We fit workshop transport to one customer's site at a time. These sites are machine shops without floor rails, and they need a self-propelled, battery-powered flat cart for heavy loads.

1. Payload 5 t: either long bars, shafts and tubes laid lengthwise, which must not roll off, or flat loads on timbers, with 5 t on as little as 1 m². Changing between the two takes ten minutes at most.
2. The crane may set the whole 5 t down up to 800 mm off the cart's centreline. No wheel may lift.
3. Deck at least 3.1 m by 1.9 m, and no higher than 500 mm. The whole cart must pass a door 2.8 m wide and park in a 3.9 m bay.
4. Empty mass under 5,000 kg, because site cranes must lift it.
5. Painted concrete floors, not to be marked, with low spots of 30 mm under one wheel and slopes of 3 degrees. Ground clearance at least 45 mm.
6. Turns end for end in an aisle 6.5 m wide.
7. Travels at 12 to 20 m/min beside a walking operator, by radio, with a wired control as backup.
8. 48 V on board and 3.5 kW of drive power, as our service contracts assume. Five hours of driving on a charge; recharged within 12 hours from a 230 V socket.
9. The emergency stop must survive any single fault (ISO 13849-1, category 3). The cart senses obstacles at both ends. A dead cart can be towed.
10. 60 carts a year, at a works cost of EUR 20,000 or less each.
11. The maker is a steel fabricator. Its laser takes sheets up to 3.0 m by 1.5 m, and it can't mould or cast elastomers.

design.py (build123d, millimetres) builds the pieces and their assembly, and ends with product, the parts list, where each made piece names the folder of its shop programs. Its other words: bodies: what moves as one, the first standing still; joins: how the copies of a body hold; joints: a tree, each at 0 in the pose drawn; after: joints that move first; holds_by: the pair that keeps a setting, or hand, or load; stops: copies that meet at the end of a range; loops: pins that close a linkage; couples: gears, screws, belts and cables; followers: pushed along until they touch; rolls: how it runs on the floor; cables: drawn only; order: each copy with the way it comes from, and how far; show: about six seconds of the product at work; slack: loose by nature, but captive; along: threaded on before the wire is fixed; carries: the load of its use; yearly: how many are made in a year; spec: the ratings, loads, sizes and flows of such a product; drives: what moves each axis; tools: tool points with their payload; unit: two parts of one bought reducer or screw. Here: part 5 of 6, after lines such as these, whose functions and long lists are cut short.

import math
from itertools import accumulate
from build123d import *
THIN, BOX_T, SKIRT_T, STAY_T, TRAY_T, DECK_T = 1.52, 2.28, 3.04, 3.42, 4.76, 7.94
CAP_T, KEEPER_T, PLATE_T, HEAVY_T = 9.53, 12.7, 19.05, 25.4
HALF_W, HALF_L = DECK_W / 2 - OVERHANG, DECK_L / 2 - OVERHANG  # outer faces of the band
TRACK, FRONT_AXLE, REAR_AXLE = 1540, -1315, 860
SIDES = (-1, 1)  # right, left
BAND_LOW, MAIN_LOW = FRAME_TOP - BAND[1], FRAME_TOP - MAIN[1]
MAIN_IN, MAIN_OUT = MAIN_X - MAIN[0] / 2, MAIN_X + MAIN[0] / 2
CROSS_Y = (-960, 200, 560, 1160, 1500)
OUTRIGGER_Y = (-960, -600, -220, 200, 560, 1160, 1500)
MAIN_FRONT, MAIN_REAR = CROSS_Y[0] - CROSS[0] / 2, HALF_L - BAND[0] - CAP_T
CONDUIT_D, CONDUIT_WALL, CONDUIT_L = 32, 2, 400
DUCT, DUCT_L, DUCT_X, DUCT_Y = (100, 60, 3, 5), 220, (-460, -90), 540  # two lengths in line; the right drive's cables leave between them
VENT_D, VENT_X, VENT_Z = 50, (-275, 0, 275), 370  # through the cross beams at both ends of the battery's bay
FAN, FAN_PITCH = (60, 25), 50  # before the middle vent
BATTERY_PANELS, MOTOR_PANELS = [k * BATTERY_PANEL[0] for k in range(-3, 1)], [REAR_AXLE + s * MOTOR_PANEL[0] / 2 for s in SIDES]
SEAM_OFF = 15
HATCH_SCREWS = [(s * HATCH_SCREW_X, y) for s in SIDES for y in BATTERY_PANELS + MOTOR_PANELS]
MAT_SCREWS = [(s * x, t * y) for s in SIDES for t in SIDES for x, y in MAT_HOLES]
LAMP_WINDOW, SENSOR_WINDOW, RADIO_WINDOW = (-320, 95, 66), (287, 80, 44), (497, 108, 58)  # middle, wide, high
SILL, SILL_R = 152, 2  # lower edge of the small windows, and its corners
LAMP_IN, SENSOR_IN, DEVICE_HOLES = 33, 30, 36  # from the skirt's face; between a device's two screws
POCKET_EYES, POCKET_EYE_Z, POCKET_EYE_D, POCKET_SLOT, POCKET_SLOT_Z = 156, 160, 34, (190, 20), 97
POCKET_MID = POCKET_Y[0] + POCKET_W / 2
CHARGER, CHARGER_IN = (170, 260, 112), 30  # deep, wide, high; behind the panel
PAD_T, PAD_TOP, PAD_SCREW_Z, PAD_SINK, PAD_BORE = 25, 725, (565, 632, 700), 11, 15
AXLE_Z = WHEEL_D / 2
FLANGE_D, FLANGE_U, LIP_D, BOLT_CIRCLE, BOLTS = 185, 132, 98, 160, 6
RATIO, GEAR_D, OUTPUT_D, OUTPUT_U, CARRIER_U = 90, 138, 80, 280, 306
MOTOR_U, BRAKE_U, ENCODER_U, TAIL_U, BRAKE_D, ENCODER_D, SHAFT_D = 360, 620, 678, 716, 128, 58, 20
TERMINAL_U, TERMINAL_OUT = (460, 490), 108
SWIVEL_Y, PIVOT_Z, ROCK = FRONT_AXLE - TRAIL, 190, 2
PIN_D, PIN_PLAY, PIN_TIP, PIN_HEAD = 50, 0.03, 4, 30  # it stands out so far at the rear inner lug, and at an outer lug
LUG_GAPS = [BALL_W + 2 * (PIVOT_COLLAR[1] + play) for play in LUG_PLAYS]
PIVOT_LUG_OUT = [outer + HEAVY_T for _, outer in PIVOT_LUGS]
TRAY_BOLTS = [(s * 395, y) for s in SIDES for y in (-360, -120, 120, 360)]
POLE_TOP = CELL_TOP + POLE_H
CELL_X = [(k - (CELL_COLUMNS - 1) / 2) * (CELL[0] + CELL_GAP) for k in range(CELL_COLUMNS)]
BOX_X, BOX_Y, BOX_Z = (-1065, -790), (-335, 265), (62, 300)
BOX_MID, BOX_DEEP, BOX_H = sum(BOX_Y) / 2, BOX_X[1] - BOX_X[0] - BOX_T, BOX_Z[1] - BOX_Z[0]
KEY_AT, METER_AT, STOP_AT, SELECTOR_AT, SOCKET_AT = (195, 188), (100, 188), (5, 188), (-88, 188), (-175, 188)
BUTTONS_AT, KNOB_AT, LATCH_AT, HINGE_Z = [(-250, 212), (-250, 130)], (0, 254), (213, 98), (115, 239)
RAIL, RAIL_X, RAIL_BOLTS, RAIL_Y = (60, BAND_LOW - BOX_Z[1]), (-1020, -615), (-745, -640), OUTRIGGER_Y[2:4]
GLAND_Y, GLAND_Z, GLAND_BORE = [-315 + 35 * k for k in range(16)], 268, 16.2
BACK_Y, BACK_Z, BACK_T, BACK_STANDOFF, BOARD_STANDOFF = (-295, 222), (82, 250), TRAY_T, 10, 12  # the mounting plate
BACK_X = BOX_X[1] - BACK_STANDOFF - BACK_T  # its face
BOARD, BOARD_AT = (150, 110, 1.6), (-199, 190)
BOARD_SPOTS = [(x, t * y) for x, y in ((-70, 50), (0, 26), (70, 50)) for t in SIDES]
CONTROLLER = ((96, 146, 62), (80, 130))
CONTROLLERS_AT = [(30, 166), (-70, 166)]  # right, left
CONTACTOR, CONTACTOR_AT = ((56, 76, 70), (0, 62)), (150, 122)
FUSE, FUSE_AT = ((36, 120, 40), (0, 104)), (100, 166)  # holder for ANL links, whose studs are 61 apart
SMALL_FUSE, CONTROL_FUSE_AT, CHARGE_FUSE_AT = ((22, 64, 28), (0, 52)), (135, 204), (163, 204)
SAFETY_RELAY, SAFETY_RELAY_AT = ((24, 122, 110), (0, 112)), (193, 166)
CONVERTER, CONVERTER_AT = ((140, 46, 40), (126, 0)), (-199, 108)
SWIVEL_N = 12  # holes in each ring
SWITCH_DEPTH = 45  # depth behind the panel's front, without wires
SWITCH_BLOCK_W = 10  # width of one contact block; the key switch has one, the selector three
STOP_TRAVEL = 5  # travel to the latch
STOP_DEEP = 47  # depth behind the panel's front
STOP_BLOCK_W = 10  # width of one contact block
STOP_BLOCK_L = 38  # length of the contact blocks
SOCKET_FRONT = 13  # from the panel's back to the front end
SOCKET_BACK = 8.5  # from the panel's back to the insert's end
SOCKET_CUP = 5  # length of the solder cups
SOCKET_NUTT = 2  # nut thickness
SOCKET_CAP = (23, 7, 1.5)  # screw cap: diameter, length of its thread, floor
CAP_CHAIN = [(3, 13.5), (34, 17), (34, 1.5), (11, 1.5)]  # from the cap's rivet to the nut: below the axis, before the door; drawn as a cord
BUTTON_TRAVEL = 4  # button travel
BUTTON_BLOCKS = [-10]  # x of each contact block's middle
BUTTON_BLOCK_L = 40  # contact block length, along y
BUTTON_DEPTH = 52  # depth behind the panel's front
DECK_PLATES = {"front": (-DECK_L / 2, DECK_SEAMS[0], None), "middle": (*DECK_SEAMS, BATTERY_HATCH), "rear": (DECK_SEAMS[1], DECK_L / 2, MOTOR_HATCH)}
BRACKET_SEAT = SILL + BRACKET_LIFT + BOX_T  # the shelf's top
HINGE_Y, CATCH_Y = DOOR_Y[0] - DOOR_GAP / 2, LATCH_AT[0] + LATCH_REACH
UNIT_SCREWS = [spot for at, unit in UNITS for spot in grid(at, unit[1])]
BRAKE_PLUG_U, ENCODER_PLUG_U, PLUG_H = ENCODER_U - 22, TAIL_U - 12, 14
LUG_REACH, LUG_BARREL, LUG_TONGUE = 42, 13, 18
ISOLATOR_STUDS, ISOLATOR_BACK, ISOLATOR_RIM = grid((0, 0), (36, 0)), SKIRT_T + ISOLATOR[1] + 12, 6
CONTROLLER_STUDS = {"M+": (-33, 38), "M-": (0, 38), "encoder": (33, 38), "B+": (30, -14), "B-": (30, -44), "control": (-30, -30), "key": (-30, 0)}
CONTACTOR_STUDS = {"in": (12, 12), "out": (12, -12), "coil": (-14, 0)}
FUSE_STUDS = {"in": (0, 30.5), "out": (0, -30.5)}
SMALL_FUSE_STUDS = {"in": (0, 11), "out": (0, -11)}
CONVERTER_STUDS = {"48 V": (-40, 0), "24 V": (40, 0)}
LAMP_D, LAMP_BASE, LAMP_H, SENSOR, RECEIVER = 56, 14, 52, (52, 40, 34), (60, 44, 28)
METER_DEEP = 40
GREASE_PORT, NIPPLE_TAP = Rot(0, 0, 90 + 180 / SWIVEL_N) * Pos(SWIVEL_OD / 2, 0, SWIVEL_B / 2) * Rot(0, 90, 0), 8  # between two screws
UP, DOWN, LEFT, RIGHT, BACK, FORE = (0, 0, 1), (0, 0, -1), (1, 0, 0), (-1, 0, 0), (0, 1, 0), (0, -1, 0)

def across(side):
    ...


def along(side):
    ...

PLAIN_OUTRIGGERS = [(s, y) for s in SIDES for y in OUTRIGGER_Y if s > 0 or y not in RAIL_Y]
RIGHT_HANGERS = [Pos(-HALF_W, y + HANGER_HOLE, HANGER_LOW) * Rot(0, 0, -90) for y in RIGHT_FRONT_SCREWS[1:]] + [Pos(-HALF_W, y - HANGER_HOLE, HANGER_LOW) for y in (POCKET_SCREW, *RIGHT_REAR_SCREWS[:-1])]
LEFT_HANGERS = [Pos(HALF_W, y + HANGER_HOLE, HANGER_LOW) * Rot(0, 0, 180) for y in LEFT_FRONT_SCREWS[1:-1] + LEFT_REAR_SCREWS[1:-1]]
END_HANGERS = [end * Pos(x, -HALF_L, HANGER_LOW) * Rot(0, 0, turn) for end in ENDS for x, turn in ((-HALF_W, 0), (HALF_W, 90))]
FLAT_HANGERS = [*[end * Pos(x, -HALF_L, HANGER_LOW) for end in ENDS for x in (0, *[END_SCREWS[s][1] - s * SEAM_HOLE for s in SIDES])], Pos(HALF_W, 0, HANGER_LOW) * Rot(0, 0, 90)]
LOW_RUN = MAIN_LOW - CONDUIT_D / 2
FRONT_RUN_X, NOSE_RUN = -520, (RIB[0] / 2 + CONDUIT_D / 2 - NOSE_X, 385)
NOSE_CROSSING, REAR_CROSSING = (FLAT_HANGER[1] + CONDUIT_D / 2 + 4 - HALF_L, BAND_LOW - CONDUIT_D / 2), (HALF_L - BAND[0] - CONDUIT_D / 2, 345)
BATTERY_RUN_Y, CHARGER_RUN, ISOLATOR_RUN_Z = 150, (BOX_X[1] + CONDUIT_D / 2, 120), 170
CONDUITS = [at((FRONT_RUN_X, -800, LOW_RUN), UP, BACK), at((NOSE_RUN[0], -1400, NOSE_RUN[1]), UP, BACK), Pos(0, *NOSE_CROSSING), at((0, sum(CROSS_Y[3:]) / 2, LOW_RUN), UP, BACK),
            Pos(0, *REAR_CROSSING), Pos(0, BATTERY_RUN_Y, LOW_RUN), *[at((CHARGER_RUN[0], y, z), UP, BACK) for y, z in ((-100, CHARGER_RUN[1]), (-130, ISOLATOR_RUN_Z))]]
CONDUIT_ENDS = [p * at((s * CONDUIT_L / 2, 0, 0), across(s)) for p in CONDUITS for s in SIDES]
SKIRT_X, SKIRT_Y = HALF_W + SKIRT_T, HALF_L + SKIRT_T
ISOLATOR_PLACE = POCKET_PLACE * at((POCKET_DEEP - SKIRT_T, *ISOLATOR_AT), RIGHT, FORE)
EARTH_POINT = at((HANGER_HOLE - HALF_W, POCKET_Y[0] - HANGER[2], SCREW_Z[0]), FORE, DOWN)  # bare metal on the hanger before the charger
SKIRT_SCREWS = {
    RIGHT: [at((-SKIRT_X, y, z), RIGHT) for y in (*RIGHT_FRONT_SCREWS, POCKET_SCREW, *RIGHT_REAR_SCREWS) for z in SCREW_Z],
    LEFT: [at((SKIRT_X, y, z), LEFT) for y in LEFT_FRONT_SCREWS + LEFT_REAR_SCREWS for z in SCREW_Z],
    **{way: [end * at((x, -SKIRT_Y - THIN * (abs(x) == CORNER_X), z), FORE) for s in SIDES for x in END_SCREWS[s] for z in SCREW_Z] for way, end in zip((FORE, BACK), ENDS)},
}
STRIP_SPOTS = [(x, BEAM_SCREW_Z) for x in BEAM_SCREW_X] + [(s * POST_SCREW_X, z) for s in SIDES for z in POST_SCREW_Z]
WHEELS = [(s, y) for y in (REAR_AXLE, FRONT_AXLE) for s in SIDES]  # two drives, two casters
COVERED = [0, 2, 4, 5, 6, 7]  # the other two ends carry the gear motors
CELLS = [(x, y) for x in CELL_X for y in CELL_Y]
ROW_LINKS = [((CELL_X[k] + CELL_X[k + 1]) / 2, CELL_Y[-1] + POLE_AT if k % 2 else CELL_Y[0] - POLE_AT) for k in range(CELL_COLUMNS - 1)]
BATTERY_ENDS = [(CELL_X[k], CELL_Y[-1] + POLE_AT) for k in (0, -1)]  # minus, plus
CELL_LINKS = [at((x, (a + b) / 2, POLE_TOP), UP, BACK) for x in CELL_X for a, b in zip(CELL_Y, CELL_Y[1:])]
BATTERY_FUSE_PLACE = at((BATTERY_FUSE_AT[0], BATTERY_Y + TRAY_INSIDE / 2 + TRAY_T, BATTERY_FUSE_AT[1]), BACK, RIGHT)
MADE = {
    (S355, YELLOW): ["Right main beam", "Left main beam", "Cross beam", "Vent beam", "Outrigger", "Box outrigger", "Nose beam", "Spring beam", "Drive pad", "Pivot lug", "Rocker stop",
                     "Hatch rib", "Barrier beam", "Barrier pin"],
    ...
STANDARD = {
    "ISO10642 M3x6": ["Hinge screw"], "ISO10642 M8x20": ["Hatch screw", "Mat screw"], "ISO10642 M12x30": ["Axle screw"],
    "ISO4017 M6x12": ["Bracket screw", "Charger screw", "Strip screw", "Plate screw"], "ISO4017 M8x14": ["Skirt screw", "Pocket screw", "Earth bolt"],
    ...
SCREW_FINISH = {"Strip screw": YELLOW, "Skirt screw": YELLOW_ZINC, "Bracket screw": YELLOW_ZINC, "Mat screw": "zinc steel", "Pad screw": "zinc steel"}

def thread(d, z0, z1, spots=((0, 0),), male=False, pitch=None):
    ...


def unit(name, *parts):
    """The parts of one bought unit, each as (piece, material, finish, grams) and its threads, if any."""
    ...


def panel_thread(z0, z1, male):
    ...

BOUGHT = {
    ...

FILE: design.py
    **unit("GX aviation connector, 20 mm panel socket, 10 pins, 250 V, 5 A, with bridging plug and screw cap", ("Pendant socket shell", "zinc alloy, nickel plated", "nickel", 14.9, thread(20, 0, SOCKET_FRONT, male=True, pitch=1)),
           ("Pendant socket insert", "phenolic", "black plastic", 2.4), ("Pendant socket pins", "brass, silver plated", "brass", 2.2), ("Pendant socket bridge", "phenolic", "black plastic", 4),
           ("Pendant socket nut", "brass, nickel plated", "nickel", 2.4, thread(20, BOX_T, BOX_T + SOCKET_NUTT, pitch=1)),
           ("Pendant socket cap", "zinc alloy, nickel plated", "nickel", 8, thread(20, SOCKET_FRONT - SOCKET_CAP[1], SOCKET_FRONT, pitch=1))),
    **unit("industrial push button 22 mm, momentary, raised, 1 NO", ("Push button barrel", "pa66", "black plastic", 12, panel_thread(-1, -14, True)), ("Push button", "pc", "#e4e02c plastic", 2.5),
           ("Push button nut", "pa66", "grey plastic", 3, panel_thread(-BOX_T, -BOX_T - 5, False)), ("Push button contacts", "pa66", "grey plastic", 19)),
}
for name in ("Latch rivet", "Latch rivet mandrel"):
    BOUGHT[name]["set"] = True


def n(piece, *numbers):
    """Names of copies: n("Post", 1, 2)."""
    return [f"{piece}-{k}" for k in numbers]


def first(piece, count):
    return n(piece, *range(1, count + 1))


def lot(piece, size, k):
    """The k-th lot of so many copies."""
    return n(piece, *range((k - 1) * size + 1, k * size + 1))


def each(k, *pieces):
    return [f"{piece}-{k}" for piece in pieces]


def join(kind, these, those):
    return [[a, b, kind] for a in these for b in those]


def put(copies, way=UP, travel=100):
    return {"put": copies, "from": list(way), "travel": travel}


def group(name, *steps):
    return {"group": name, "steps": list(steps)}


def covers_of(wheel):
    """Numbers of the covers and end plates of a wheel, each with the number of its axle end."""
    return [(c + 1, k + 1) for c, k in enumerate(COVERED) if k // 2 + 1 == wheel]


def axle_of(wheel):
    return f"Drive axle-{wheel}" if wheel < 3 else f"Caster axle-{wheel - 2}"


def tread_of(wheel):
    return f"Tread-{wheel}" if wheel < 3 else f"Caster tread-{wheel - 2}"


def band_of(wheel):
    return tread_of(wheel).replace("-", " band-")


def turning_with(wheel):
    ends = [c for c, _ in covers_of(wheel)]
    axle_parts = [tread_of(wheel), band_of(wheel), axle_of(wheel), *(n("Reducer output", wheel) + lot("Stub key", 2, wheel) + lot("Set screw", 2, wheel)) * (wheel < 3)]
    return each(wheel, "Wheel centre", "Wheel key") + axle_parts + lot("Axle spacer", 2, wheel) + lot("Wheel bearing inner ring", 2, wheel) + n("End plate", *ends) + n("Axle screw", *ends)


def swivelling(k):
    wheel = k + 2
    return (each(k, "Caster fork top", "Swivel outer ring", "Grease nipple") + lot("Outer ring screw", SWIVEL_N, k) + n("Fork rib", wheel) + lot("Fork leg", 2, wheel) + lot("Bearing housing", 2, wheel)
            + lot("Wheel bearing outer ring", 2, wheel) + [name for c, _ in covers_of(wheel) for name in n("Bearing cover", c) + lot("Housing bolt", BOLTS, c)])


MAIN_BEAMS, DECKS = ["Right main beam-1", "Left main beam-1"], ["Front deck-1", "Middle deck-1", "Rear deck-1"]
FORK_TOPS = first("Drive fork top", 2) + first("Caster fork top", 2)
CROSS_BEAMS = first("Vent beam", 2) + first("Cross beam", len(CROSS_Y) - 2)
PANELS = first("Battery hatch", len(BATTERY_PANELS)) + first("Motor hatch", len(MOTOR_PANELS))
SHROUDED = {"Link cover": first("Cell link", len(CELL_LINKS)), "Row link cover": first("Row link", len(ROW_LINKS)), "Lug cover": first("Cable lug", 2)}
OUTRIGGERS = {**{spot: f"Outrigger-{k + 1}" for k, spot in enumerate(PLAIN_OUTRIGGERS)}, **{(-1, y): f"Box outrigger-{k + 1}" for k, y in enumerate(RAIL_Y)}}
HANGERS = first("Hanger", len(RIGHT_HANGERS + LEFT_HANGERS + END_HANGERS))
HANGERS_UNDER = {"Side band-1": HANGERS[:len(RIGHT_HANGERS)], "Side band-2": HANGERS[len(RIGHT_HANGERS):-4] + ["Flat hanger-7"],
                 "End band-1": HANGERS[-4:-2] + lot("Flat hanger", 3, 1), "End band-2": HANGERS[-2:] + lot("Flat hanger", 3, 2)}
ACROSS_FRAME = [*zip(CROSS_Y, CROSS_BEAMS), *[(y, name) for (_, y), name in OUTRIGGERS.items()]]
BEAMS_UNDER = {deck: [name for y, name in ACROSS_FRAME if y0 - SEAM_OFF <= y <= y1 + SEAM_OFF] for deck, (y0, y1, _) in zip(DECKS, DECK_PLATES.values())}
NAMES = ("right", "left")

JOINS = [  # all welds are MAG fillet or butt welds
    *join("weld", MAIN_BEAMS, CROSS_BEAMS),
    *join("weld", first("Side band", 2), first("End band", 2)),
    *join("weld", first("Nose beam", 2), [CROSS_BEAMS[0], "End band-1", "Front deck-1", *first("Pivot lug", 4)]),
    *join("weld", n("Beam cap", 3, 4), ["End band-2"]),
    *[weld for band, hangers in HANGERS_UNDER.items() for weld in join("weld", [band], hangers)],
    *[weld for k, s in enumerate(SIDES, 1) for weld in [
        *join("weld", [MAIN_BEAMS[k - 1], f"Side band-{k}"], [OUTRIGGERS[s, y] for y in OUTRIGGER_Y]),
        *join("weld", [MAIN_BEAMS[k - 1]], n("Beam cap", k, k + 2) + DECKS),
        *join("weld", n("Drive pad", k), [MAIN_BEAMS[k - 1], *[OUTRIGGERS[s, y] for y in OUTRIGGER_Y[4:6]]]),
        *join("weld", n("Side band", k), lot("Lifting lug", 2, k) + DECKS),
        *join("weld", n("Nose beam", k), lot("Rocker stop", 2, k) + n("Spring beam", k)), *join("weld", n("Spring beam", k), [DECKS[0], f"Spring beam cap-{k}"]),
        *join("weld", [f"Side band-{k}", DECKS[0]], n("Barrier socket", k)), *join("weld", [f"Side band-{k}", DECKS[2]], n("Barrier socket", k + 2))]],
    *[weld for k, panel in enumerate(PANELS, 1) for weld in join("weld", [panel], lot("Hatch rib", 2, k))],
    ["Front deck-1", "End band-1", "weld"], ["Rear deck-1", "End band-2", "weld"], *join("weld", DECKS[1:2], DECKS[::2]),
    *[weld for deck, beams in BEAMS_UNDER.items() for weld in join("weld", [deck], beams)],
    *join("weld", MAIN_BEAMS[:1], ["Conduit-1", "Cable shelf-1", "Cable shelf-2", "Cable duct-1"]), ["Conduit-2", "Nose beam-1", "weld"], *join("weld", ["Conduit-4"], CROSS_BEAMS[3:]),
    ["Conduit-3", "End band-1", "weld"], ["Conduit-5", "End band-2", "weld"], ["Conduit-6", CROSS_BEAMS[1], "weld"], ["Cable duct-2", CROSS_BEAMS[2], "weld"],
    *[fit for k in range(1, len(CONDUITS) + 1) for fit in join("press", n("Conduit", k), lot("Conduit bush", 2, k))],
    *[fit for k in (1, 2) for fit in join("press", n("Cable duct", k), lot("Duct bush", 2, k))],
    # Thread locker holds the screws that turn with the axles; it goes on the other screws in tapped steel too, which aren't listed
    *[[f"Axle screw-{c}", axle_of(w), "glue"] for w in range(1, 5) for c, _ in covers_of(w)],

    *[joint for w in range(1, 5) for joint in [
        *join("weld", [FORK_TOPS[w - 1], f"Fork rib-{w}"], lot("Fork leg", 2, w)), [FORK_TOPS[w - 1], f"Fork rib-{w}", "weld"], [band_of(w), f"Wheel centre-{w}", "press"],
        *join("press", [axle_of(w)], lot("Wheel bearing inner ring", 2, w) + n("Wheel centre", w))]],
    *join("weld", first("Rocker cheek", 2), first("Rocker tie", 4) + first("Caster plate", 2) + first("Spring seat", 2)),
    *[joint for k in (1, 2) for joint in [
        [f"Torque pin-{k}", f"Fork leg-{k + 1}", "weld"], [f"Torque bush-{k}", f"Torque arm-{k}", "press"], *join("glue", lot("Set screw", 2, k), n("Reducer output", k)),
        *join("press", n("Pivot bearing inner ring", k), lot("Pivot spacer", 2, k)),
        *join("press", n("Drive pad", k), lot("Dowel", 2, k)), *join("weld", n("Tray end", k), n("Hold-down nut", k, k + 2)),
        *join("weld", n("Barrier beam", k), lot("Post", 2, k) + lot("Barrier pin", 2, k)), [f"Beam pad-{k}", f"Barrier beam-{k}", "glue"], [f"Foam tape-{k}", f"Hold-down bar-{k}", "glue"],
        *join("rests", n("Barrier beam", k), first(("Mat", "Rear mat")[k - 1], 2))]],
    *[weld for k in range(1, 5) for weld in join("weld", n("Post", k), each(k, "Post foot", "Hook") + n("Post cap", 2 * k)) + join("weld", n("Post foot", k), n("Post cap", 2 * k - 1))],
    *join("weld", ["Battery tray-1"], first("Tray end", 2)),
    *[[f"{cover}-{k}", strap, "snap"] for cover, straps in SHROUDED.items() for k, strap in enumerate(straps, 1)],
    *join("weld", ["Box wrap-1", "Box front-1"], ["Box floor-1", "Box lid-1"]), *join("weld", ["Box wrap-1"], ["Box front-1", "Conduit-7", "Conduit-8"]),
    *join("weld", ["Box lid-1"], first("Box rail", 2)), *join("weld", ["Door spacer-1"], ["Box front-1", "Door stop-1"]), ["Door seal-1", "Door stop-1", "glue"],
    *join("weld", ["Box door-1"], first("Door rib", 2)), ["Stay post-1", "Box floor-1", "weld"], ["Stay pin-1", "Stay post-1", "press"],
    # Self-clinching nuts and standoffs: the sheet flows into their undercut
    *join("press", ["Box front-1"], lot("Hinge nut", 6, 1) + first("Catch nut", 2)), *join("press", ["Box door-1"], lot("Hinge nut", 6, 2)),
    *join("press", ["Box wrap-1"], first("Plate standoff", 4)), *join("press", ["Mounting plate-1"], first("Board standoff", len(BOARD_SPOTS))),
    ["Pocket-1", "Pocket panel-1", "weld"], ["Receiver bracket-1", "Right rear skirt-1", "weld"], ["Radio transmitter-1", "Pocket-1", "rests"],
    ["Key ring-1", "Key switch lock-1", "linked"],
    ["Pendant socket insert-1", "Pendant socket shell-1", "crimp"],  # fixed in its shell as sold
]


def wheel_groups(w):
    """A fork is welded on a mandrel; then its wheel goes in, the axle is pressed through it, and the bearings follow."""
    side = WHEELS[w - 1][0]
    ways = {2 * w - 1: across(side), 2 * w: across(-side)}
    steps = [put([FORK_TOPS[w - 1]]), put(lot("Fork leg", 2, w), DOWN), put(n("Fork rib", w), FORE), *[put(n("Torque pin", w), across(-side))] * (w < 3),
             put([f"@wheel {w}"], DOWN, 320), put([f"@axle {w}"], across(-side), 320)]
    for end, way in ways.items():
        steps += [put(n("Axle spacer", end), way, 200), put(n("Bearing housing", end), way, 200), put(each(end, "Wheel bearing inner ring", "Wheel bearing outer ring"), way, 200)]
    for c, end in covers_of(w):
        steps += [put(names, ways[end]) for names in (n("End plate", c), n("Axle screw", c), n("Bearing cover", c), lot("Housing bolt", BOLTS, c))]
    if w < 3:
        inboard, gear_motor = across(-side), each(w, "Reducer case", "Reducer output", "Motor stator", "Motor rotor", "Motor brake", "Motor encoder")
        steps += [put(n("Bearing ring", w), inboard, 120), put(lot("Inner housing bolt", BOLTS, w), inboard, 60), put(lot("Stub key", 2, w), inboard, 100),
                  group(f"motor {w}", put(n("Torque arm", w)), put(n("Torque bush", w), inboard, 50), put(gear_motor, inboard, 60), put(lot("Reducer screw", BOLTS, w), inboard, 60)),
                  put([f"@motor {w}"], inboard, 120), *[put([screw], way, 250) for screw, way in zip(lot("Set screw", 2, w), (FORE, BACK))],
                  put(n("Torque washer", w), inboard, 30), put(n("Torque bolt", w), inboard, 40)]
    else:
        steps += [put(each(w - 2, "Swivel outer ring", "Swivel inner ring")), put(lot("Outer ring screw", SWIVEL_N, w - 2)), put(n("Swivel seat", w - 2)),
                  put(n("Grease nipple", w - 2), list(Plane(GREASE_PORT).z_dir), 20)]
    return [group(f"wheel {w}", put(n("Wheel centre", w)), put([tread_of(w), band_of(w)], across(side), 170)),
            group(f"axle {w}", put([axle_of(w)]), put(n("Wheel key", w), FORE)), group(f"fork {w}", *steps)]


def barrier_group(k):
    posts = (2 * k - 1, 2 * k)
    steps = [put(n("Barrier beam", k)), put(lot("Barrier pin", 2, k), DOWN)]
    for p, s in zip(posts, SIDES):
        steps += [put(n("Post", p), across(s)), put(n("Post foot", p), DOWN), put(n("Post cap", 2 * p - 1), DOWN), put(n("Post cap", 2 * p)), put(n("Hook", p), across(s))]
    for face, t in zip(posts, SIDES):
        steps += [put(n("Beam strip", face), along(t)), put(lot("Post strip", 2, face), along(t)), put(lot("Strip screw", len(STRIP_SPOTS), face), along(t))]
    steps.append(put(n("Beam pad", k), UP, 250))
    for p, s in zip(posts, SIDES):
        steps += [put(n("Post pad", p), across(-s)), put(lot("Pad screw", len(PAD_SCREW_Z), p), across(-s))]
    return group(f"barrier {k}", *steps)


def end_skirt_group(kind, k, device, place):
    out = SIDES[k - 1]
    return group(f"{kind} skirt {k}", put(n(f"{kind} skirt", k)), put(n(f"{kind} bracket", k), along(out), 120), put(lot("Bracket screw", 2, place), along(out), 30),
                 put(lot("Bracket nut", 2, place), along(-out), 30), put(each(k, *device), UP, 200), put(lot("Device screw", 2, place), DOWN, 30))


def fit_to_door(front, nut, contacts, k=1):
    return [put(each(k, *front), RIGHT, 80), put(n(nut, k), LEFT, 60), put(n(contacts, k), LEFT, 60)]


END_BUSHES = [put(n("Conduit bush", k), [round(c) for c in Plane(place).z_dir], 20) for k, place in enumerate(CONDUIT_ENDS, 1)]
SKIRT_LOTS = list(accumulate(map(len, SKIRT_SCREWS.values()), initial=0))
ORDER = [
    put(MAIN_BEAMS[:1]), put(CROSS_BEAMS, LEFT), put(MAIN_BEAMS[1:], LEFT),
    put(n("Beam cap", 1, 2), FORE), put(n("Beam cap", 3, 4), BACK), put(first("Nose beam", 2), FORE), put(first("Spring beam", 2), UP, 150), put(first("Spring beam cap", 2)),
    *[put([OUTRIGGERS[s, y] for y in OUTRIGGER_Y], across(s)) for s in SIDES], put(first("Drive pad", 2), DOWN, 200),
    *[put(n("Side band", k), across(s)) for k, s in enumerate(SIDES, 1)], *[put(n("End band", k), along(s)) for k, s in enumerate(SIDES, 1)],
    put(first("Conduit", 6) + first("Cable shelf", 2) + first("Cable duct", 2), DOWN, 200), put(first("Lifting lug", 4) + first("Rocker stop", 4), DOWN), put(first("Pivot lug", 4), DOWN, 250),
    put(HANGERS + first("Flat hanger", len(FLAT_HANGERS)), DOWN), *[put([plate]) for plate in DECKS], put(first("Barrier socket", 4), DOWN, 150),
    *END_BUSHES[:-4], *[put(n("Duct bush", k), across(s), 20) for k, s in enumerate(2 * SIDES, 1)],

    *[step for w in range(1, 5) for step in wheel_groups(w)],
    put(first("Dowel", 4), DOWN),
    *[step for k in (1, 2) for step in (put([f"@fork {k}"], DOWN, 350), put(lot("Drive washer", 8, k), DOWN), put(lot("Drive bolt", 8, k), DOWN))],
    put(["Battery fan-1"], FORE, 50), put(first("Fan screw", 4), FORE, 50),
    *[put(each(k, "Gas spring body", "Gas spring rod"), DOWN, 150) for k in (1, 2)], put(first("Gas spring screw", 4), DOWN),
    *[group(f"pivot {k}", put(each(k, "Pivot bearing inner ring", "Pivot bearing outer ring")), put(n("Pivot spacer", 2 * k - 1), along(-t), 40), put(n("Pivot spacer", 2 * k), along(t), 40))
      for k, t in enumerate(SIDES, 1)],
    group("rocker", put(["Rocker cheek-1"]), put(first("Rocker tie", 4) + first("Caster plate", 2) + first("Spring seat", 2), BACK), put(["Rocker cheek-2"], BACK),
          *[put(names, along(t), 70) for k, t in enumerate(SIDES, 1) for names in (n("Rocker boss", k), [f"@pivot {k}"], n("Boss ring", k), lot("Boss bolt", BOLTS, k))],
          *[step for k in (1, 2) for step in (put([f"@fork {k + 2}"], DOWN, 350), put(lot("Inner ring screw", SWIVEL_N, k)))]),
    put(["@rocker"], DOWN, 420),
    *[step for k, t in ((2, 1), (1, -1)) for step in (  # each pin rises between the inner lugs and is pushed outward, the rear one first
        {"put": n("Rocker pin", k), "path": [[0, -t * (LUG_GAPS[k - 1] + 2 * HEAVY_T + PIN_HEAD + 2), 0], [0, 0, -PIVOT_Z]]}, put(n("Keeper", k), DOWN), put(lot("Keeper bolt", 2, k), along(t), 40))],
    put(first("Spring bolt nut", 2), DOWN, 50), put(first("Spring bolt", 2), DOWN),  # screwed up until they touch the rods, with the rocker level

    group("tray", put(["Battery tray-1"]), put(first("Tray end", 2), UP, 220), put(first("Hold-down nut", 4), DOWN, 30), put(["Battery fuse-1"], BACK, 50), put(first("Battery fuse screw", 2), BACK, 50)),
    put(["@tray"], DOWN, 330), put(first("Tray bolt", len(TRAY_BOLTS)), DOWN),
    put(first("Cell", len(CELLS)), UP, 400),
    *[step for k in (1, 2) for step in (group(f"bar {k}", put(n("Hold-down bar", k)), put(n("Foam tape", k), DOWN)), put([f"@bar {k}"]))],
    put(first("Hold-down screw", 4)),

    group("plate", put(["Mounting plate-1"]), put(first("Board standoff", len(BOARD_SPOTS)), LEFT, 30), put(first("Motor controller", 2) + each(1, "Main contactor", "Main fuse", "Control fuse", "Charge fuse", "Safety relay", "Converter", "Control board"), RIGHT),
          put(first("Unit screw", len(UNIT_SCREWS)) + first("Board screw", len(BOARD_SPOTS)), RIGHT)),
    group("front", put(["Box front-1"]), put(lot("Hinge nut", 6, 1) + first("Catch nut", 2), LEFT, 20), put(["Door spacer-1"], LEFT), put(["Door stop-1"], LEFT)),
    group("door", put(["Box door-1"]), put(first("Door rib", 2), LEFT), put(lot("Hinge nut", 6, 2), LEFT, 20), put(["Door stay-1"], UP, 20), put(["Stay screw-1"], UP, 20),
          put(each(1, "Star knob", "Star knob stud", "Knob housing"), RIGHT), put(["Knob nut-1"], LEFT, 30), put(["Knob cam-1"], LEFT, 30),
          *fit_to_door(("Key switch head", "Key switch lock"), "Key switch nut", "Key switch contacts"), *fit_to_door(("Stop button body", "Stop button head"), "Stop button nut", "Stop button contacts"),
          *fit_to_door(("Selector head", "Selector handle"), "Selector nut", "Selector contacts"),
          *[step for k in (1, 2) for step in fit_to_door(("Push button barrel", "Push button"), "Push button nut", "Push button contacts", k)],
          put(["Charge meter-1"], RIGHT), put(["Charge meter ring-1"], LEFT),
          put(each(1, "Pendant socket shell", "Pendant socket insert", "Pendant socket pins"), LEFT), put(["Pendant socket nut-1"], RIGHT), put(["Pendant socket bridge-1"], RIGHT), put(["Pendant socket cap-1"], RIGHT),
          put(each(1, "Latch base", "Latch lever", "Latch bail"), RIGHT), *[put(each(k, "Latch rivet", "Latch rivet mandrel"), LEFT, 30) for k in (1, 2)]),
    group("box", put(["Box wrap-1"]), put(["Box floor-1"], DOWN), put(["Stay post-1"]), put(["Box lid-1"]), put(["@front"], RIGHT), put(first("Box rail", 2)), put(n("Conduit", 7, 8), LEFT), *END_BUSHES[-4:],
          put(["Door seal-1"], RIGHT, 30), put(first("Plate standoff", 4), LEFT, 30),
          *[step for k, y in enumerate(GLAND_Y, 1) for step in (
              put(each(k, "Gland body", "Gland seal", "Gland dome nut"), LEFT, 40), {"put": n("Gland locknut", k), "path": [[-50, 0, 0], [0, BOX_MID - y, -BOX_H / 3], [-BOX_DEEP, 0, 0]]})],
          {"put": ["@plate"], "path": [[-40, 0, 0], [0, 0, 10], [-BOX_DEEP, 0, 0]]}, put(first("Plate screw", 4), RIGHT),
          put(["Catch plate-1"], RIGHT), put(["@door"], RIGHT) | {"aside": {"Catch plate-1": [0, -5, 0]}},  # with its knob turned to open
          put(first("Catch screw", 2), RIGHT),  # the loose catch is drawn into the bail, then screwed down
          *[put(each(k, "Hinge fixed leaf", "Hinge door leaf"), RIGHT) for k in (1, 2)], put(first("Hinge screw", 12), RIGHT), put(["Stay pin-1"], DOWN, 50)),
    put(["@box"], DOWN, 280), put(first("Rail bolt", 4), DOWN),
    put([strap for straps in SHROUDED.values() for strap in straps]), put(first("Pole bolt", 2 * len(CELLS))),
    put([name for cover, straps in SHROUDED.items() for name in first(cover, len(straps))]),

    put(["Earth lug-1"], FORE, 40), put(["Earth bolt-1"], FORE, 40),
    group("pocket", put(["Pocket-1"]), put(["Pocket panel-1"], RIGHT), put(["Charger-1"], DOWN, 150), put(first("Charger screw", 4)),
          put(each(1, "Battery switch body", "Battery switch knob"), LEFT, 60), put(first("Battery switch screw", 4), RIGHT, 30)),
    put(["@pocket"], RIGHT, 320), put(["Pocket screw-1"], BACK, 30),
    group("radio skirt", put(["Right rear skirt-1"]), put(["Receiver bracket-1"], LEFT), put(["Radio receiver-1"], UP, 200), put(lot("Device screw", 2, 5), DOWN, 30)),
    put(["Right front skirt-1"], RIGHT), put(["@radio skirt"], RIGHT), put(["Left front skirt-1", "Left rear skirt-1"], LEFT),
    *[step for k, t in enumerate(SIDES, 1) for step in (
        end_skirt_group("Lamp", k, ("Alarm base", "Alarm lens"), k), end_skirt_group("Sensor", k, ("Obstacle sensor", "Sensor lens"), k + 2),
        put([f"@Lamp skirt {k}"], along(t), 150), put([f"@Sensor skirt {k}"], along(t), 150), put(lot("Corner plate", 2, k), along(t)))],
    *[put(n("Skirt screw", *range(a + 1, b + 1)), way) for way, a, b in zip(SKIRT_SCREWS, SKIRT_LOTS, SKIRT_LOTS[1:])],
    *[step for k, panel in enumerate(PANELS, 1) for step in (group(f"panel {k}", put([panel]), put(lot("Hatch rib", 2, k), DOWN)), put([f"@panel {k}"]))],
    put(first("Hatch screw", len(HATCH_SCREWS))), put(first("Mat", 2) + first("Rear mat", 2)), put(first("Mat screw", len(MAT_SCREWS))),
    *[step for k in (1, 2) for step in (barrier_group(k), put([f"@barrier {k}"], UP, 150))], put(each(1, "Radio transmitter", "Transmitter stop button"), RIGHT, 250),
    put(["Spare key-1"], RIGHT, 30), {"put": ["Key ring-1"], "in_place": "threaded"},  # the split ring is wound through both keys' eyes
]

# Supply rails
#   48 V: 24 cells of 250 Ah; 25 mm2 through the 250 A fuse on the tray, the battery switch in the pocket, the 160 A main fuse and the 200 A contactor to two controllers of 120 A peak.
#   Each motor takes 46 A, 92 A at peak, over 2 x 16 mm2.
#   Switched 48 V, behind the 6 A control fuse and the key switch: converter, charge meter and the controllers' key inputs, through which they precharge their capacitors.
#   24 V: 6 A converter; the board, safety relay, brakes (1.25 A each), contactor coil (0.5 A), alarms, sensors and radio take 3.8 A.
#   5 V: the board's regulator, 30 mA, for its microcontroller.
#   230 V: the charger's own fused inlet; a 16 mm2 lead bonds its case to the earth bolt of the frame.
# Stop circuit
#   Each channel of the safety relay runs in series through an NC block of the door's stop button, the link plug in the tow socket, the pendant's stop button
#   (the bridging plug, while no pendant is plugged in) and a stop relay of the radio receiver, which opens on the transmitter's stop button or a lost link.
#   Set to pendant, the selector cuts the receiver's 24 V by its NC block, and bridges the receiver's two relays by an NO block each. So a pendant's stop is always in circuit,
#   the radio can drive only while its own is, and a block that sticks acts on one channel only, which the safety relay detects.
#   The relay's output feeds the contactor's coil, both brakes and the controllers' enable inputs, so a stop cuts the drives and closes the brakes whatever the microcontroller does.
#   It comes on again only by the reset button, and only if the contactor's mirror contact shows that it has opened.
# Drivers and inputs
#   Right and left motor: controllers 1 and 2, studs M+ and M-; their encoders go to the same controller, which gets speed and direction from the board and reports ready and standstill.
#   Contactor coil and brakes: low-side switches on the board. The contactor closes once both controllers are precharged and ready; the brakes lift only while it is closed and both stay ready.
#   The brakes get the relay's output only through the link plug in the board's tow socket. To move a dead cart a hold-to-run tow lead takes the link's place:
#   its 24 V then reaches the two brake coils and nothing else, and both stop channels are open, so the contactor and the enables stay off.
#   Alarms: one low-side switch; obstacle sensors: one input each; one four-core cable to each end, looped on from the alarm's terminals to the sensor.
#   Radio and pendant (four moves, and fast instead of creep), the receiver's supply from the selector, reset and horn buttons and the charger's interlock: inputs of the board.
#   The charger feeds 30 A over 2 x 6 mm2, through the 40 A charge fuse; its 24 V output runs the battery's fan (38 m3/h; EN 62485-3 asks 3.3) during the charge and an hour after it.
#   All wires of the door cross beside its hinges, in a slack upright bow.
PORT_ROW, PORT_COLUMN, PLUG_PITCH, PLUG_TOP = 47, 68, 3.81, 9.2  # the board's plugs: along its edges, and how many poles
PORTS = {"front": (55, PORT_ROW, 4), "charger": (38, PORT_ROW, 2), "rear": (21, PORT_ROW, 4), "left brake": (3, PORT_ROW, 2), "right brake": (-11, PORT_ROW, 2), "radio": (-41, PORT_ROW, 11),
         "supply": (59, -PORT_ROW, 2), "safety": (35, -PORT_ROW, 8), "stop": (8, -PORT_ROW, 4), "door": (-12, -PORT_ROW, 4), "pendant": (-43, -PORT_ROW, 10),
         "selector": (18, -33, 4), "contactor": (PORT_COLUMN, -14, 5), "tow": (PORT_COLUMN, 17, 8), "left drive": (-PORT_COLUMN, 14, 6), "right drive": (-PORT_COLUMN, -14, 6)}
POWER, MOTOR, SIGNAL, WIRE = 10, 8, 6, 3  # cable diameters
RED, DARK, PALE = "red rubber", "black rubber", "grey rubber"


def laid(body, d, corners):
    """A cable's way through corners, each rounded to three and a half diameters where there is room."""
    corners = [Vector(c) for c in corners]
    legs = [b - a for a, b in zip(corners, corners[1:])]
    through = [(corners[0], legs[0])]
    for k, (before, after) in enumerate(zip(legs, legs[1:])):
        room = min(before.length * (0.5 if k else 0.9), after.length * (0.5 if k < len(legs) - 2 else 0.9))
        cut = min(3.5 * d * math.tan(math.radians(before.get_angle(after)) / 2), room)
        if cut > 0.1:
            through += [(corners[k + 1] - before.normalized() * cut, before), (corners[k + 1] + after.normalized() * cut, after)]
    through.append((corners[-1], legs[-1]))
    through = through[:1] + [b for a, b in zip(through, through[1:]) if (b[0] - a[0]).length > 0.5]
    return [[body, list(p), list(way.normalized())] for p, way in through]


def cable(d, finish, *corners, body="frame"):
    return {"d": d, "finish": finish, "through": laid(body, d, corners)}


def stud(middle, size, spot):
    return (BACK_X - size[0][2], middle[0] - spot[0], middle[1] + spot[1])


def port(name, pole=None):
    """The middle of a plug, or one of its poles."""
    x, y, count = PORTS[name]
    aside = 0 if pole is None else (pole - (count - 1) / 2) * PLUG_PITCH
    x, y = (x, y + aside) if abs(x) == PORT_COLUMN else (x + aside, y)
    return (BACK_X + BACK_T - BOARD_STANDOFF - BOARD[2] - PLUG_TOP, BOARD_AT[0] - x, BOARD_AT[1] + y)


def drive_stud(k, name):
    return stud(CONTROLLERS_AT[k], CONTROLLER, CONTROLLER_STUDS[name])


def terminals(spot, deep, apart=30, aside=0):
    """The upper and the lower terminal of a device in the door."""
    return [(BOX_X[0] + deep, spot[0] + aside, spot[1] - s * apart / 2) for s in SIDES]


def both_poles(terminal):
    return [(terminal[0], terminal[1] - s * PLUG_PITCH / 2, terminal[2]) for s in SIDES]


def loop(a, b, x):
    """From one terminal out to the plane x, across, and on to the other."""
    return [a, (x, *a[1:]), (x, *b[1:]), b]


LOOM_X, LOOM_Y, LOOM_Z, LOOM_TURN, LOOM_PITCH = BOX_X[0] + 9, HINGE_Y + 16, (92, 264), HINGE_Y + 85, 3.6


def door_wire(k, d, finish, terminal, pole):
    """Wire k of the door's loom, from a terminal in the box to a pole on the door."""
    row, column = (LOOM_PITCH * place for place in divmod(k, 3))
    x, y, turn, low, high = LOOM_X + column, LOOM_Y + row, LOOM_TURN - column, LOOM_Z[0] + row, LOOM_Z[1] - row
    side = lambda end, plane, z: [end, (plane, *end[1:]), (plane, turn, z), (x, turn, z), (x, y, z), (x + 4 * d, y, z)]
    return {"d": d, "finish": finish, "through": laid("frame", d, side(terminal, -921 - LOOM_PITCH * k, high)) + laid("door", d, side(pole, -997 + column, low)[::-1])}


def leaving(terminal, k, x=-905):
    """From a terminal to the plane x inside the box, in line with gland k."""
    return loop(terminal, (BOX_X[1], GLAND_Y[k], GLAND_Z), x)[:-1]


def lane(k, y, z):
    """From gland k along the shelves to y, and down to z."""
    x = -MAIN_OUT + 7 - 12 * k
    return [(x, GLAND_Y[k], GLAND_Z), (x, y, GLAND_Z), (x, y, z)]


DUCT_RUN, DUCT_PITCH, DUCT_EXIT = MAIN_LOW - DUCT[1] + 13, MOTOR + 1, [x + DUCT_L / 2 + 30 for x in DUCT_X]


def through_duct(k, place, x):
    """From gland k into the duct, so many places behind its middle, along it to x, and out to the rear."""
    y = DUCT_Y + place * DUCT_PITCH
    return [*lane(k, y, DUCT_RUN), (x, y, DUCT_RUN), (x, DUCT_Y + 90, DUCT_RUN)]


def to_drive(side, k, turn, u, reach):
    """On to a plug of a gear motor, u from its wheel and reach from its axis; the right one's cables leave the duct after its first length."""
    x = side * (TRACK / 2 - u)
    out = x if side > 0 else DUCT_EXIT[0] + turn * (TERMINAL_U[1] - TERMINAL_U[0])
    return [*through_duct(k, side * (turn - 4), out), (x, DUCT_Y + 160, AXLE_Z), (x, REAR_AXLE - reach, AXLE_Z)]


def drive_cables(k, side, brake_gland, gland):
    return [cable(MOTOR, RED, *leaving(drive_stud(k, "M+"), gland + 2), *to_drive(side, gland + 2, 0, TERMINAL_U[0], TERMINAL_OUT)),
            cable(MOTOR, DARK, *leaving(drive_stud(k, "M-"), gland + 1), *to_drive(side, gland + 1, 1, TERMINAL_U[1], TERMINAL_OUT)),
            cable(SIGNAL, PALE, *leaving(port(f"{NAMES[k]} brake"), brake_gland), *to_drive(side, brake_gland, 2, BRAKE_PLUG_U, BRAKE_D / 2 + PLUG_H)),
            cable(SIGNAL, PALE, *leaving(drive_stud(k, "encoder"), gland), *to_drive(side, gland, 3, ENCODER_PLUG_U, ENCODER_D / 2 + PLUG_H)),
            cable(SIGNAL, PALE, *loop(port(f"{NAMES[k]} drive"), drive_stud(k, "control"), -890 - 7 * k)), cable(WIRE, RED, *loop(CONVERTER_PLUS, drive_stud(k, "key"), -880 - 4 * k))]


FUSE_IN, FUSE_OUT = (stud(FUSE_AT, FUSE, spot) for spot in FUSE_STUDS.values())
(CONTROL_IN, CONTROL_OUT), (CHARGE_IN, CHARGE_OUT) = ([stud(middle, SMALL_FUSE, spot) for spot in SMALL_FUSE_STUDS.values()] for middle in (CONTROL_FUSE_AT, CHARGE_FUSE_AT))
CONTACTOR_IN, CONTACTOR_OUT, COIL = (stud(CONTACTOR_AT, CONTACTOR, spot) for spot in CONTACTOR_STUDS.values())
CONVERTER_IN, CONVERTER_OUT = (stud(CONVERTER_AT, CONVERTER, spot) for spot in CONVERTER_STUDS.values())
KEY_POLES, SELECTOR_POLES, METER_POLES = terminals(KEY_AT, SWITCH_DEPTH), terminals(SELECTOR_AT, SWITCH_DEPTH), terminals(METER_AT, METER_DEEP)
STOP_POLES = [pole for s in SIDES for pole in terminals(STOP_AT, STOP_DEEP, STOP_BLOCK_L - 10, s * STOP_BLOCK_W / 2)]
BRIDGE_POLES = [pole for s in SIDES for pole in terminals(SELECTOR_AT, SWITCH_DEPTH, aside=s * SWITCH_BLOCK_W)]  # the selector's two NO blocks
BUTTON_POLES = [terminals(spot, BUTTON_DEPTH, BUTTON_BLOCK_L - 12, -BUTTON_BLOCKS[0]) for spot in BUTTONS_AT]
SWITCH_POLES = [SELECTOR_POLES, *BUTTON_POLES]  # their lower poles share 24 V
CONVERTER_PLUS, CONVERTER_MINUS = both_poles(CONVERTER_IN)
LOOM = [(WIRE, RED, CONTROL_OUT, KEY_POLES[0]), (WIRE, RED, CONVERTER_PLUS, KEY_POLES[1]), (WIRE, RED, CONVERTER_PLUS, METER_POLES[0]), (WIRE, DARK, CONVERTER_MINUS, METER_POLES[1]),
        *[(WIRE, PALE, port("stop", k), pole) for k, pole in enumerate(STOP_POLES)], *[(WIRE, PALE, port("door", k), poles[0]) for k, poles in enumerate(SWITCH_POLES)],
        (WIRE, RED, port("door", 3), SELECTOR_POLES[1]), *[(WIRE, PALE, port("selector", k), pole) for k, pole in enumerate(BRIDGE_POLES)], (5, PALE, port("pendant"), terminals(SOCKET_AT, BOX_T + SOCKET_BACK + SOCKET_CUP, 0)[0])]
EARTH_END = tuple((EARTH_POINT * Pos(0, LUG_REACH, LUG_BARREL / 2)).position)
LAMP_X, LAMP_Y, LAMP_Z, SENSOR_X, SENSOR_BACK, SENSOR_Z = -LAMP_WINDOW[0], SKIRT_Y - LAMP_IN, BRACKET_SEAT + LAMP_BASE / 2, SENSOR_WINDOW[0], SKIRT_Y - SENSOR_IN - SENSOR[1] / 2, BRACKET_SEAT + SENSOR[2] / 2
LUG_Y, LUG_Z, RISE_X, RISE_Z, CHARGER_BACK = BATTERY_ENDS[0][1] + LUG_REACH, POLE_TOP + LUG_BARREL / 2, BOX_X[1] + 58, GLAND_Z - 66, CHARGER_IN + CHARGER[0] - HALF_W
SLOT_Y, DROP_Y, CROSSING_END, NOSE_DROP_Y, ISOLATOR_BEND_X = MAIN_FRONT - 55, 125 - HALF_L, CONDUIT_L / 2 + 40, SWIVEL_Y - PIVOT_LUG_OUT[0] - 22, BOX_X[1] + 40
BATTERY_FUSE_IN, BATTERY_FUSE_OUT = (tuple((BATTERY_FUSE_PLACE * Pos(*spot, FUSE[0][2])).position) for spot in FUSE_STUDS.values())
ISOLATOR_POLES = [tuple((ISOLATOR_PLACE * Pos(*spot, -ISOLATOR_BACK)).position) for spot in ISOLATOR_STUDS]


def rising(k, z=RISE_Z):
    return [(RISE_X, GLAND_Y[k], GLAND_Z), (RISE_X, GLAND_Y[k], z)]


def alarm_to_sensor(t, crossing):
    """At the front (t = -1) or the rear (t = 1)."""
    return cable(SIGNAL, PALE, (t * (LAMP_X - SIGNAL), t * (LAMP_Y - LAMP_D / 2), LAMP_Z), (t * (LAMP_X - SIGNAL), t * (LAMP_Y - 80), LAMP_Z), (t * CROSSING_END, *crossing), (-t * CROSSING_END, *crossing),
                 (-t * SENSOR_X, t * (SENSOR_BACK - 60), SENSOR_Z), (-t * SENSOR_X, t * SENSOR_BACK, SENSOR_Z))


def to_isolator(k, y):
    """From y along the conduit on the box's back to a pole of the battery switch."""
    pole, z = ISOLATOR_POLES[k], ISOLATOR_RUN_Z + SIDES[1 - k] * (POWER + 1) / 2
    return [(CHARGER_RUN[0], y, z), (CHARGER_RUN[0], pole[1], z), (ISOLATOR_BEND_X, *pole[1:]), pole]


def charge_lead(k, side, finish, terminal):
    y, z = POCKET_MID - 50 + 12 * side, CHARGER_RUN[1] + 4 * side
    return cable(SIGNAL, finish, *leaving(terminal, k, -925), *rising(k, z), (CHARGER_RUN[0], GLAND_Y[14] - 35, z), (CHARGER_RUN[0], y, z), (CHARGER_BACK, y, z))


CABLES = [
    cable(POWER, RED, (CELL_X[-1], LUG_Y, LUG_Z), (CELL_X[-1], LUG_Y + 75, LUG_Z), (CELL_X[-1], LUG_Y + 75, BATTERY_FUSE_IN[2]), BATTERY_FUSE_IN),
    cable(POWER, RED, BATTERY_FUSE_OUT, (CELL_X[-1], LUG_Y + 70, BATTERY_FUSE_OUT[2]), (CELL_X[-1] + 10, BATTERY_RUN_Y, LOW_RUN), (-MAIN_IN, BATTERY_RUN_Y, LOW_RUN), (-MAIN_OUT, BATTERY_RUN_Y, RISE_Z),
          *to_isolator(1, BATTERY_RUN_Y + 10)),
    cable(POWER, RED, *leaving(FUSE_IN, 13), *rising(13, RISE_Z + 12), *to_isolator(0, GLAND_Y[13] - 15)),
    cable(POWER, DARK, *leaving(drive_stud(0, "B-"), 12, -955), *rising(12), (CELL_X[0], LUG_Y + 60, RISE_Z), (CELL_X[0], LUG_Y + 60, LUG_Z), (CELL_X[0], LUG_Y, LUG_Z)),
    cable(POWER, RED, *loop(FUSE_OUT, CONTACTOR_IN, -915)), cable(POWER, RED, *loop(CONTACTOR_OUT, drive_stud(0, "B+"), -930)),
    *[cable(MOTOR, colour, *loop(drive_stud(0, pole), drive_stud(1, pole), -905)) for pole, colour in (("B+", RED), ("B-", DARK))],
    *drive_cables(0, -1, 4, 9), *drive_cables(1, 1, 3, 6),
    cable(WIRE, RED, *loop(FUSE_OUT, CONTROL_IN, -870)), cable(WIRE, DARK, *loop(drive_stud(1, "B-"), CONVERTER_MINUS, -885)),
    *[cable(WIRE, colour, *loop(both_poles(CONVERTER_OUT)[k], port("supply", k), -865 - 4 * k)) for k, colour in enumerate((RED, DARK))],
    cable(SIGNAL, PALE, *loop(port("contactor"), COIL, -942)), cable(SIGNAL, PALE, *loop(port("safety"), stud(SAFETY_RELAY_AT, SAFETY_RELAY, (0, 0)), -950)),
    *[cable(2, RED, *loop(port("tow", k), port("tow", PORTS["tow"][2] - 1 - k), port("tow")[0] - 24 + 5 * k)) for k in range(3)],  # the link plug's three loops
    *[door_wire(k, *wire) for k, wire in enumerate(LOOM)],
    cable(2, "nickel", *[(BOX_X[0] - out, SOCKET_AT[0], SOCKET_AT[1] - drop) for drop, out in CAP_CHAIN], body="door"),
    *[cable(WIRE, RED, *loop(a[1], b[1], -984), body="door") for a, b in zip(SWITCH_POLES, SWITCH_POLES[1:])],
    cable(SIGNAL, PALE, *leaving(port("front"), 0), *rising(0, LOW_RUN - 20), (-MAIN_OUT, GLAND_Y[0], LOW_RUN - 20), (FRONT_RUN_X, GLAND_Y[0] - 60, LOW_RUN), (FRONT_RUN_X, SLOT_Y, LOW_RUN), (NOSE_RUN[0], SLOT_Y, LOW_RUN),
          (NOSE_RUN[0], SLOT_Y, NOSE_RUN[1]), (NOSE_RUN[0], NOSE_DROP_Y, NOSE_RUN[1]), (NOSE_RUN[0], NOSE_DROP_Y, MAIN_LOW), (-CROSSING_END, NOSE_DROP_Y, MAIN_LOW),
          (-LAMP_X, DROP_Y, LAMP_Z + 50), (-LAMP_X, DROP_Y, LAMP_Z), (-LAMP_X, LAMP_D / 2 - LAMP_Y, LAMP_Z)),
    cable(SIGNAL, PALE, (CHARGER_BACK, POCKET_MID + 20, POCKET_EYE_Z), (FRONT_RUN_X - 7, POCKET_MID + 20, POCKET_EYE_Z), (FRONT_RUN_X - 7, POCKET_MID + 20, LOW_RUN), (FRONT_RUN_X - 7, SLOT_Y - 10, LOW_RUN),
          (-FAN[0], SLOT_Y - 10, LOW_RUN), (-FAN[0], MAIN_FRONT - FAN[1] / 2, VENT_Z), (-FAN[0] / 2, MAIN_FRONT - FAN[1] / 2, VENT_Z)),
    cable(SIGNAL, PALE, *leaving(port("rear"), 2), *through_duct(2, 0, DUCT_EXIT[1]), (0, REAR_AXLE + 200, LOW_RUN), (0, -DROP_Y, LOW_RUN),
          (LAMP_X, -DROP_Y, LAMP_Z), (LAMP_X, LAMP_Y - LAMP_D / 2, LAMP_Z)),
    alarm_to_sensor(-1, NOSE_CROSSING), alarm_to_sensor(1, REAR_CROSSING),
    cable(SIGNAL, PALE, *leaving(port("radio"), 5), *lane(5, RADIO_WINDOW[0], SILL + RECEIVER[2] / 2), (BOX_T + SENSOR_IN + RECEIVER[1] / 2 - HALF_W, RADIO_WINDOW[0], SILL + RECEIVER[2] / 2)),
    cable(SIGNAL, PALE, *leaving(port("charger"), 1), *rising(1, POCKET_EYE_Z), (RISE_X, POCKET_MID + 50, POCKET_EYE_Z), (CHARGER_BACK, POCKET_MID + 50, POCKET_EYE_Z)),
    cable(SIGNAL, RED, *loop(FUSE_OUT, CHARGE_IN, -885)), charge_lead(14, 1, RED, CHARGE_OUT), charge_lead(15, -1, DARK, drive_stud(0, "B-")),
    cable(MOTOR, "green rubber", EARTH_END, (CHARGER_BACK + 40, *EARTH_END[1:]), (CHARGER_BACK + 40, POCKET_MID - 105, CHARGER_RUN[1]), (CHARGER_BACK, POCKET_MID - 105, CHARGER_RUN[1])),
]

# Laden, 9 t: a slope of 3 degrees asks 550 N m of each wheel, and 650 while speeding up. Swinging both casters round from rest, each with 310 N m of scrub
# at a friction of 0.7, asks 1,260 for a moment, and 1,790 at a friction of 1.
# The brakes hold 1,440 N m at each wheel, four times the slope's pull.
# With the load centred a drive tyre carries 25 to 27 kN and a caster 19; an uneven floor adds 6 to either, against ratings of 39 and 29 kN at 6 km/h.
# With 5 t against the posts of one side, that side's drive tyre carries 46 to 48 kN of the 49 that it bears up to 4 km/h; the cart runs at 1 km/h.
# The other keeps 4 kN, too little grip to steer with, so such a load is centred before it travels.
MOTOR_TORQUE, MOTOR_RPM, EFFICIENCY, PAYLOAD = 11.1, 1500, 0.92, 5000  # N m, and kg
WHEEL_TORQUE = round(MOTOR_TORQUE * RATIO * EFFICIENCY, -1)

TURNED = [("key", KEY_AT, 90, "Key switch lock-1", "Key switch head-1"), ("selector", SELECTOR_AT, 90, "Selector handle-1", "Selector head-1")]

PUSHED = [("stop", STOP_AT, STOP_TRAVEL, "Stop button head-1", "Stop button body-1"),
          *[(name, BUTTONS_AT[k - 1], BUTTON_TRAVEL, *each(k, "Push button", "Push button barrel")) for k, name in enumerate(("reset", "horn"), 1)]]
LATCH_SWING, BAIL_SWING = 130, 135

product = {
    "name": "5 t battery trackless transfer cart",
    "yearly": 60,
    "pieces": {
        **{name: {"folder": name.lower().replace(" ", "_").replace("-", "_"), "material": material, "finish": finish} for (material, finish), names in MADE.items() for name in names},
        **{name: {"bought": size, **({"finish": SCREW_FINISH[name]} if name in SCREW_FINISH else {})} for size, names in STANDARD.items() for name in names},
        **BOUGHT,
    },
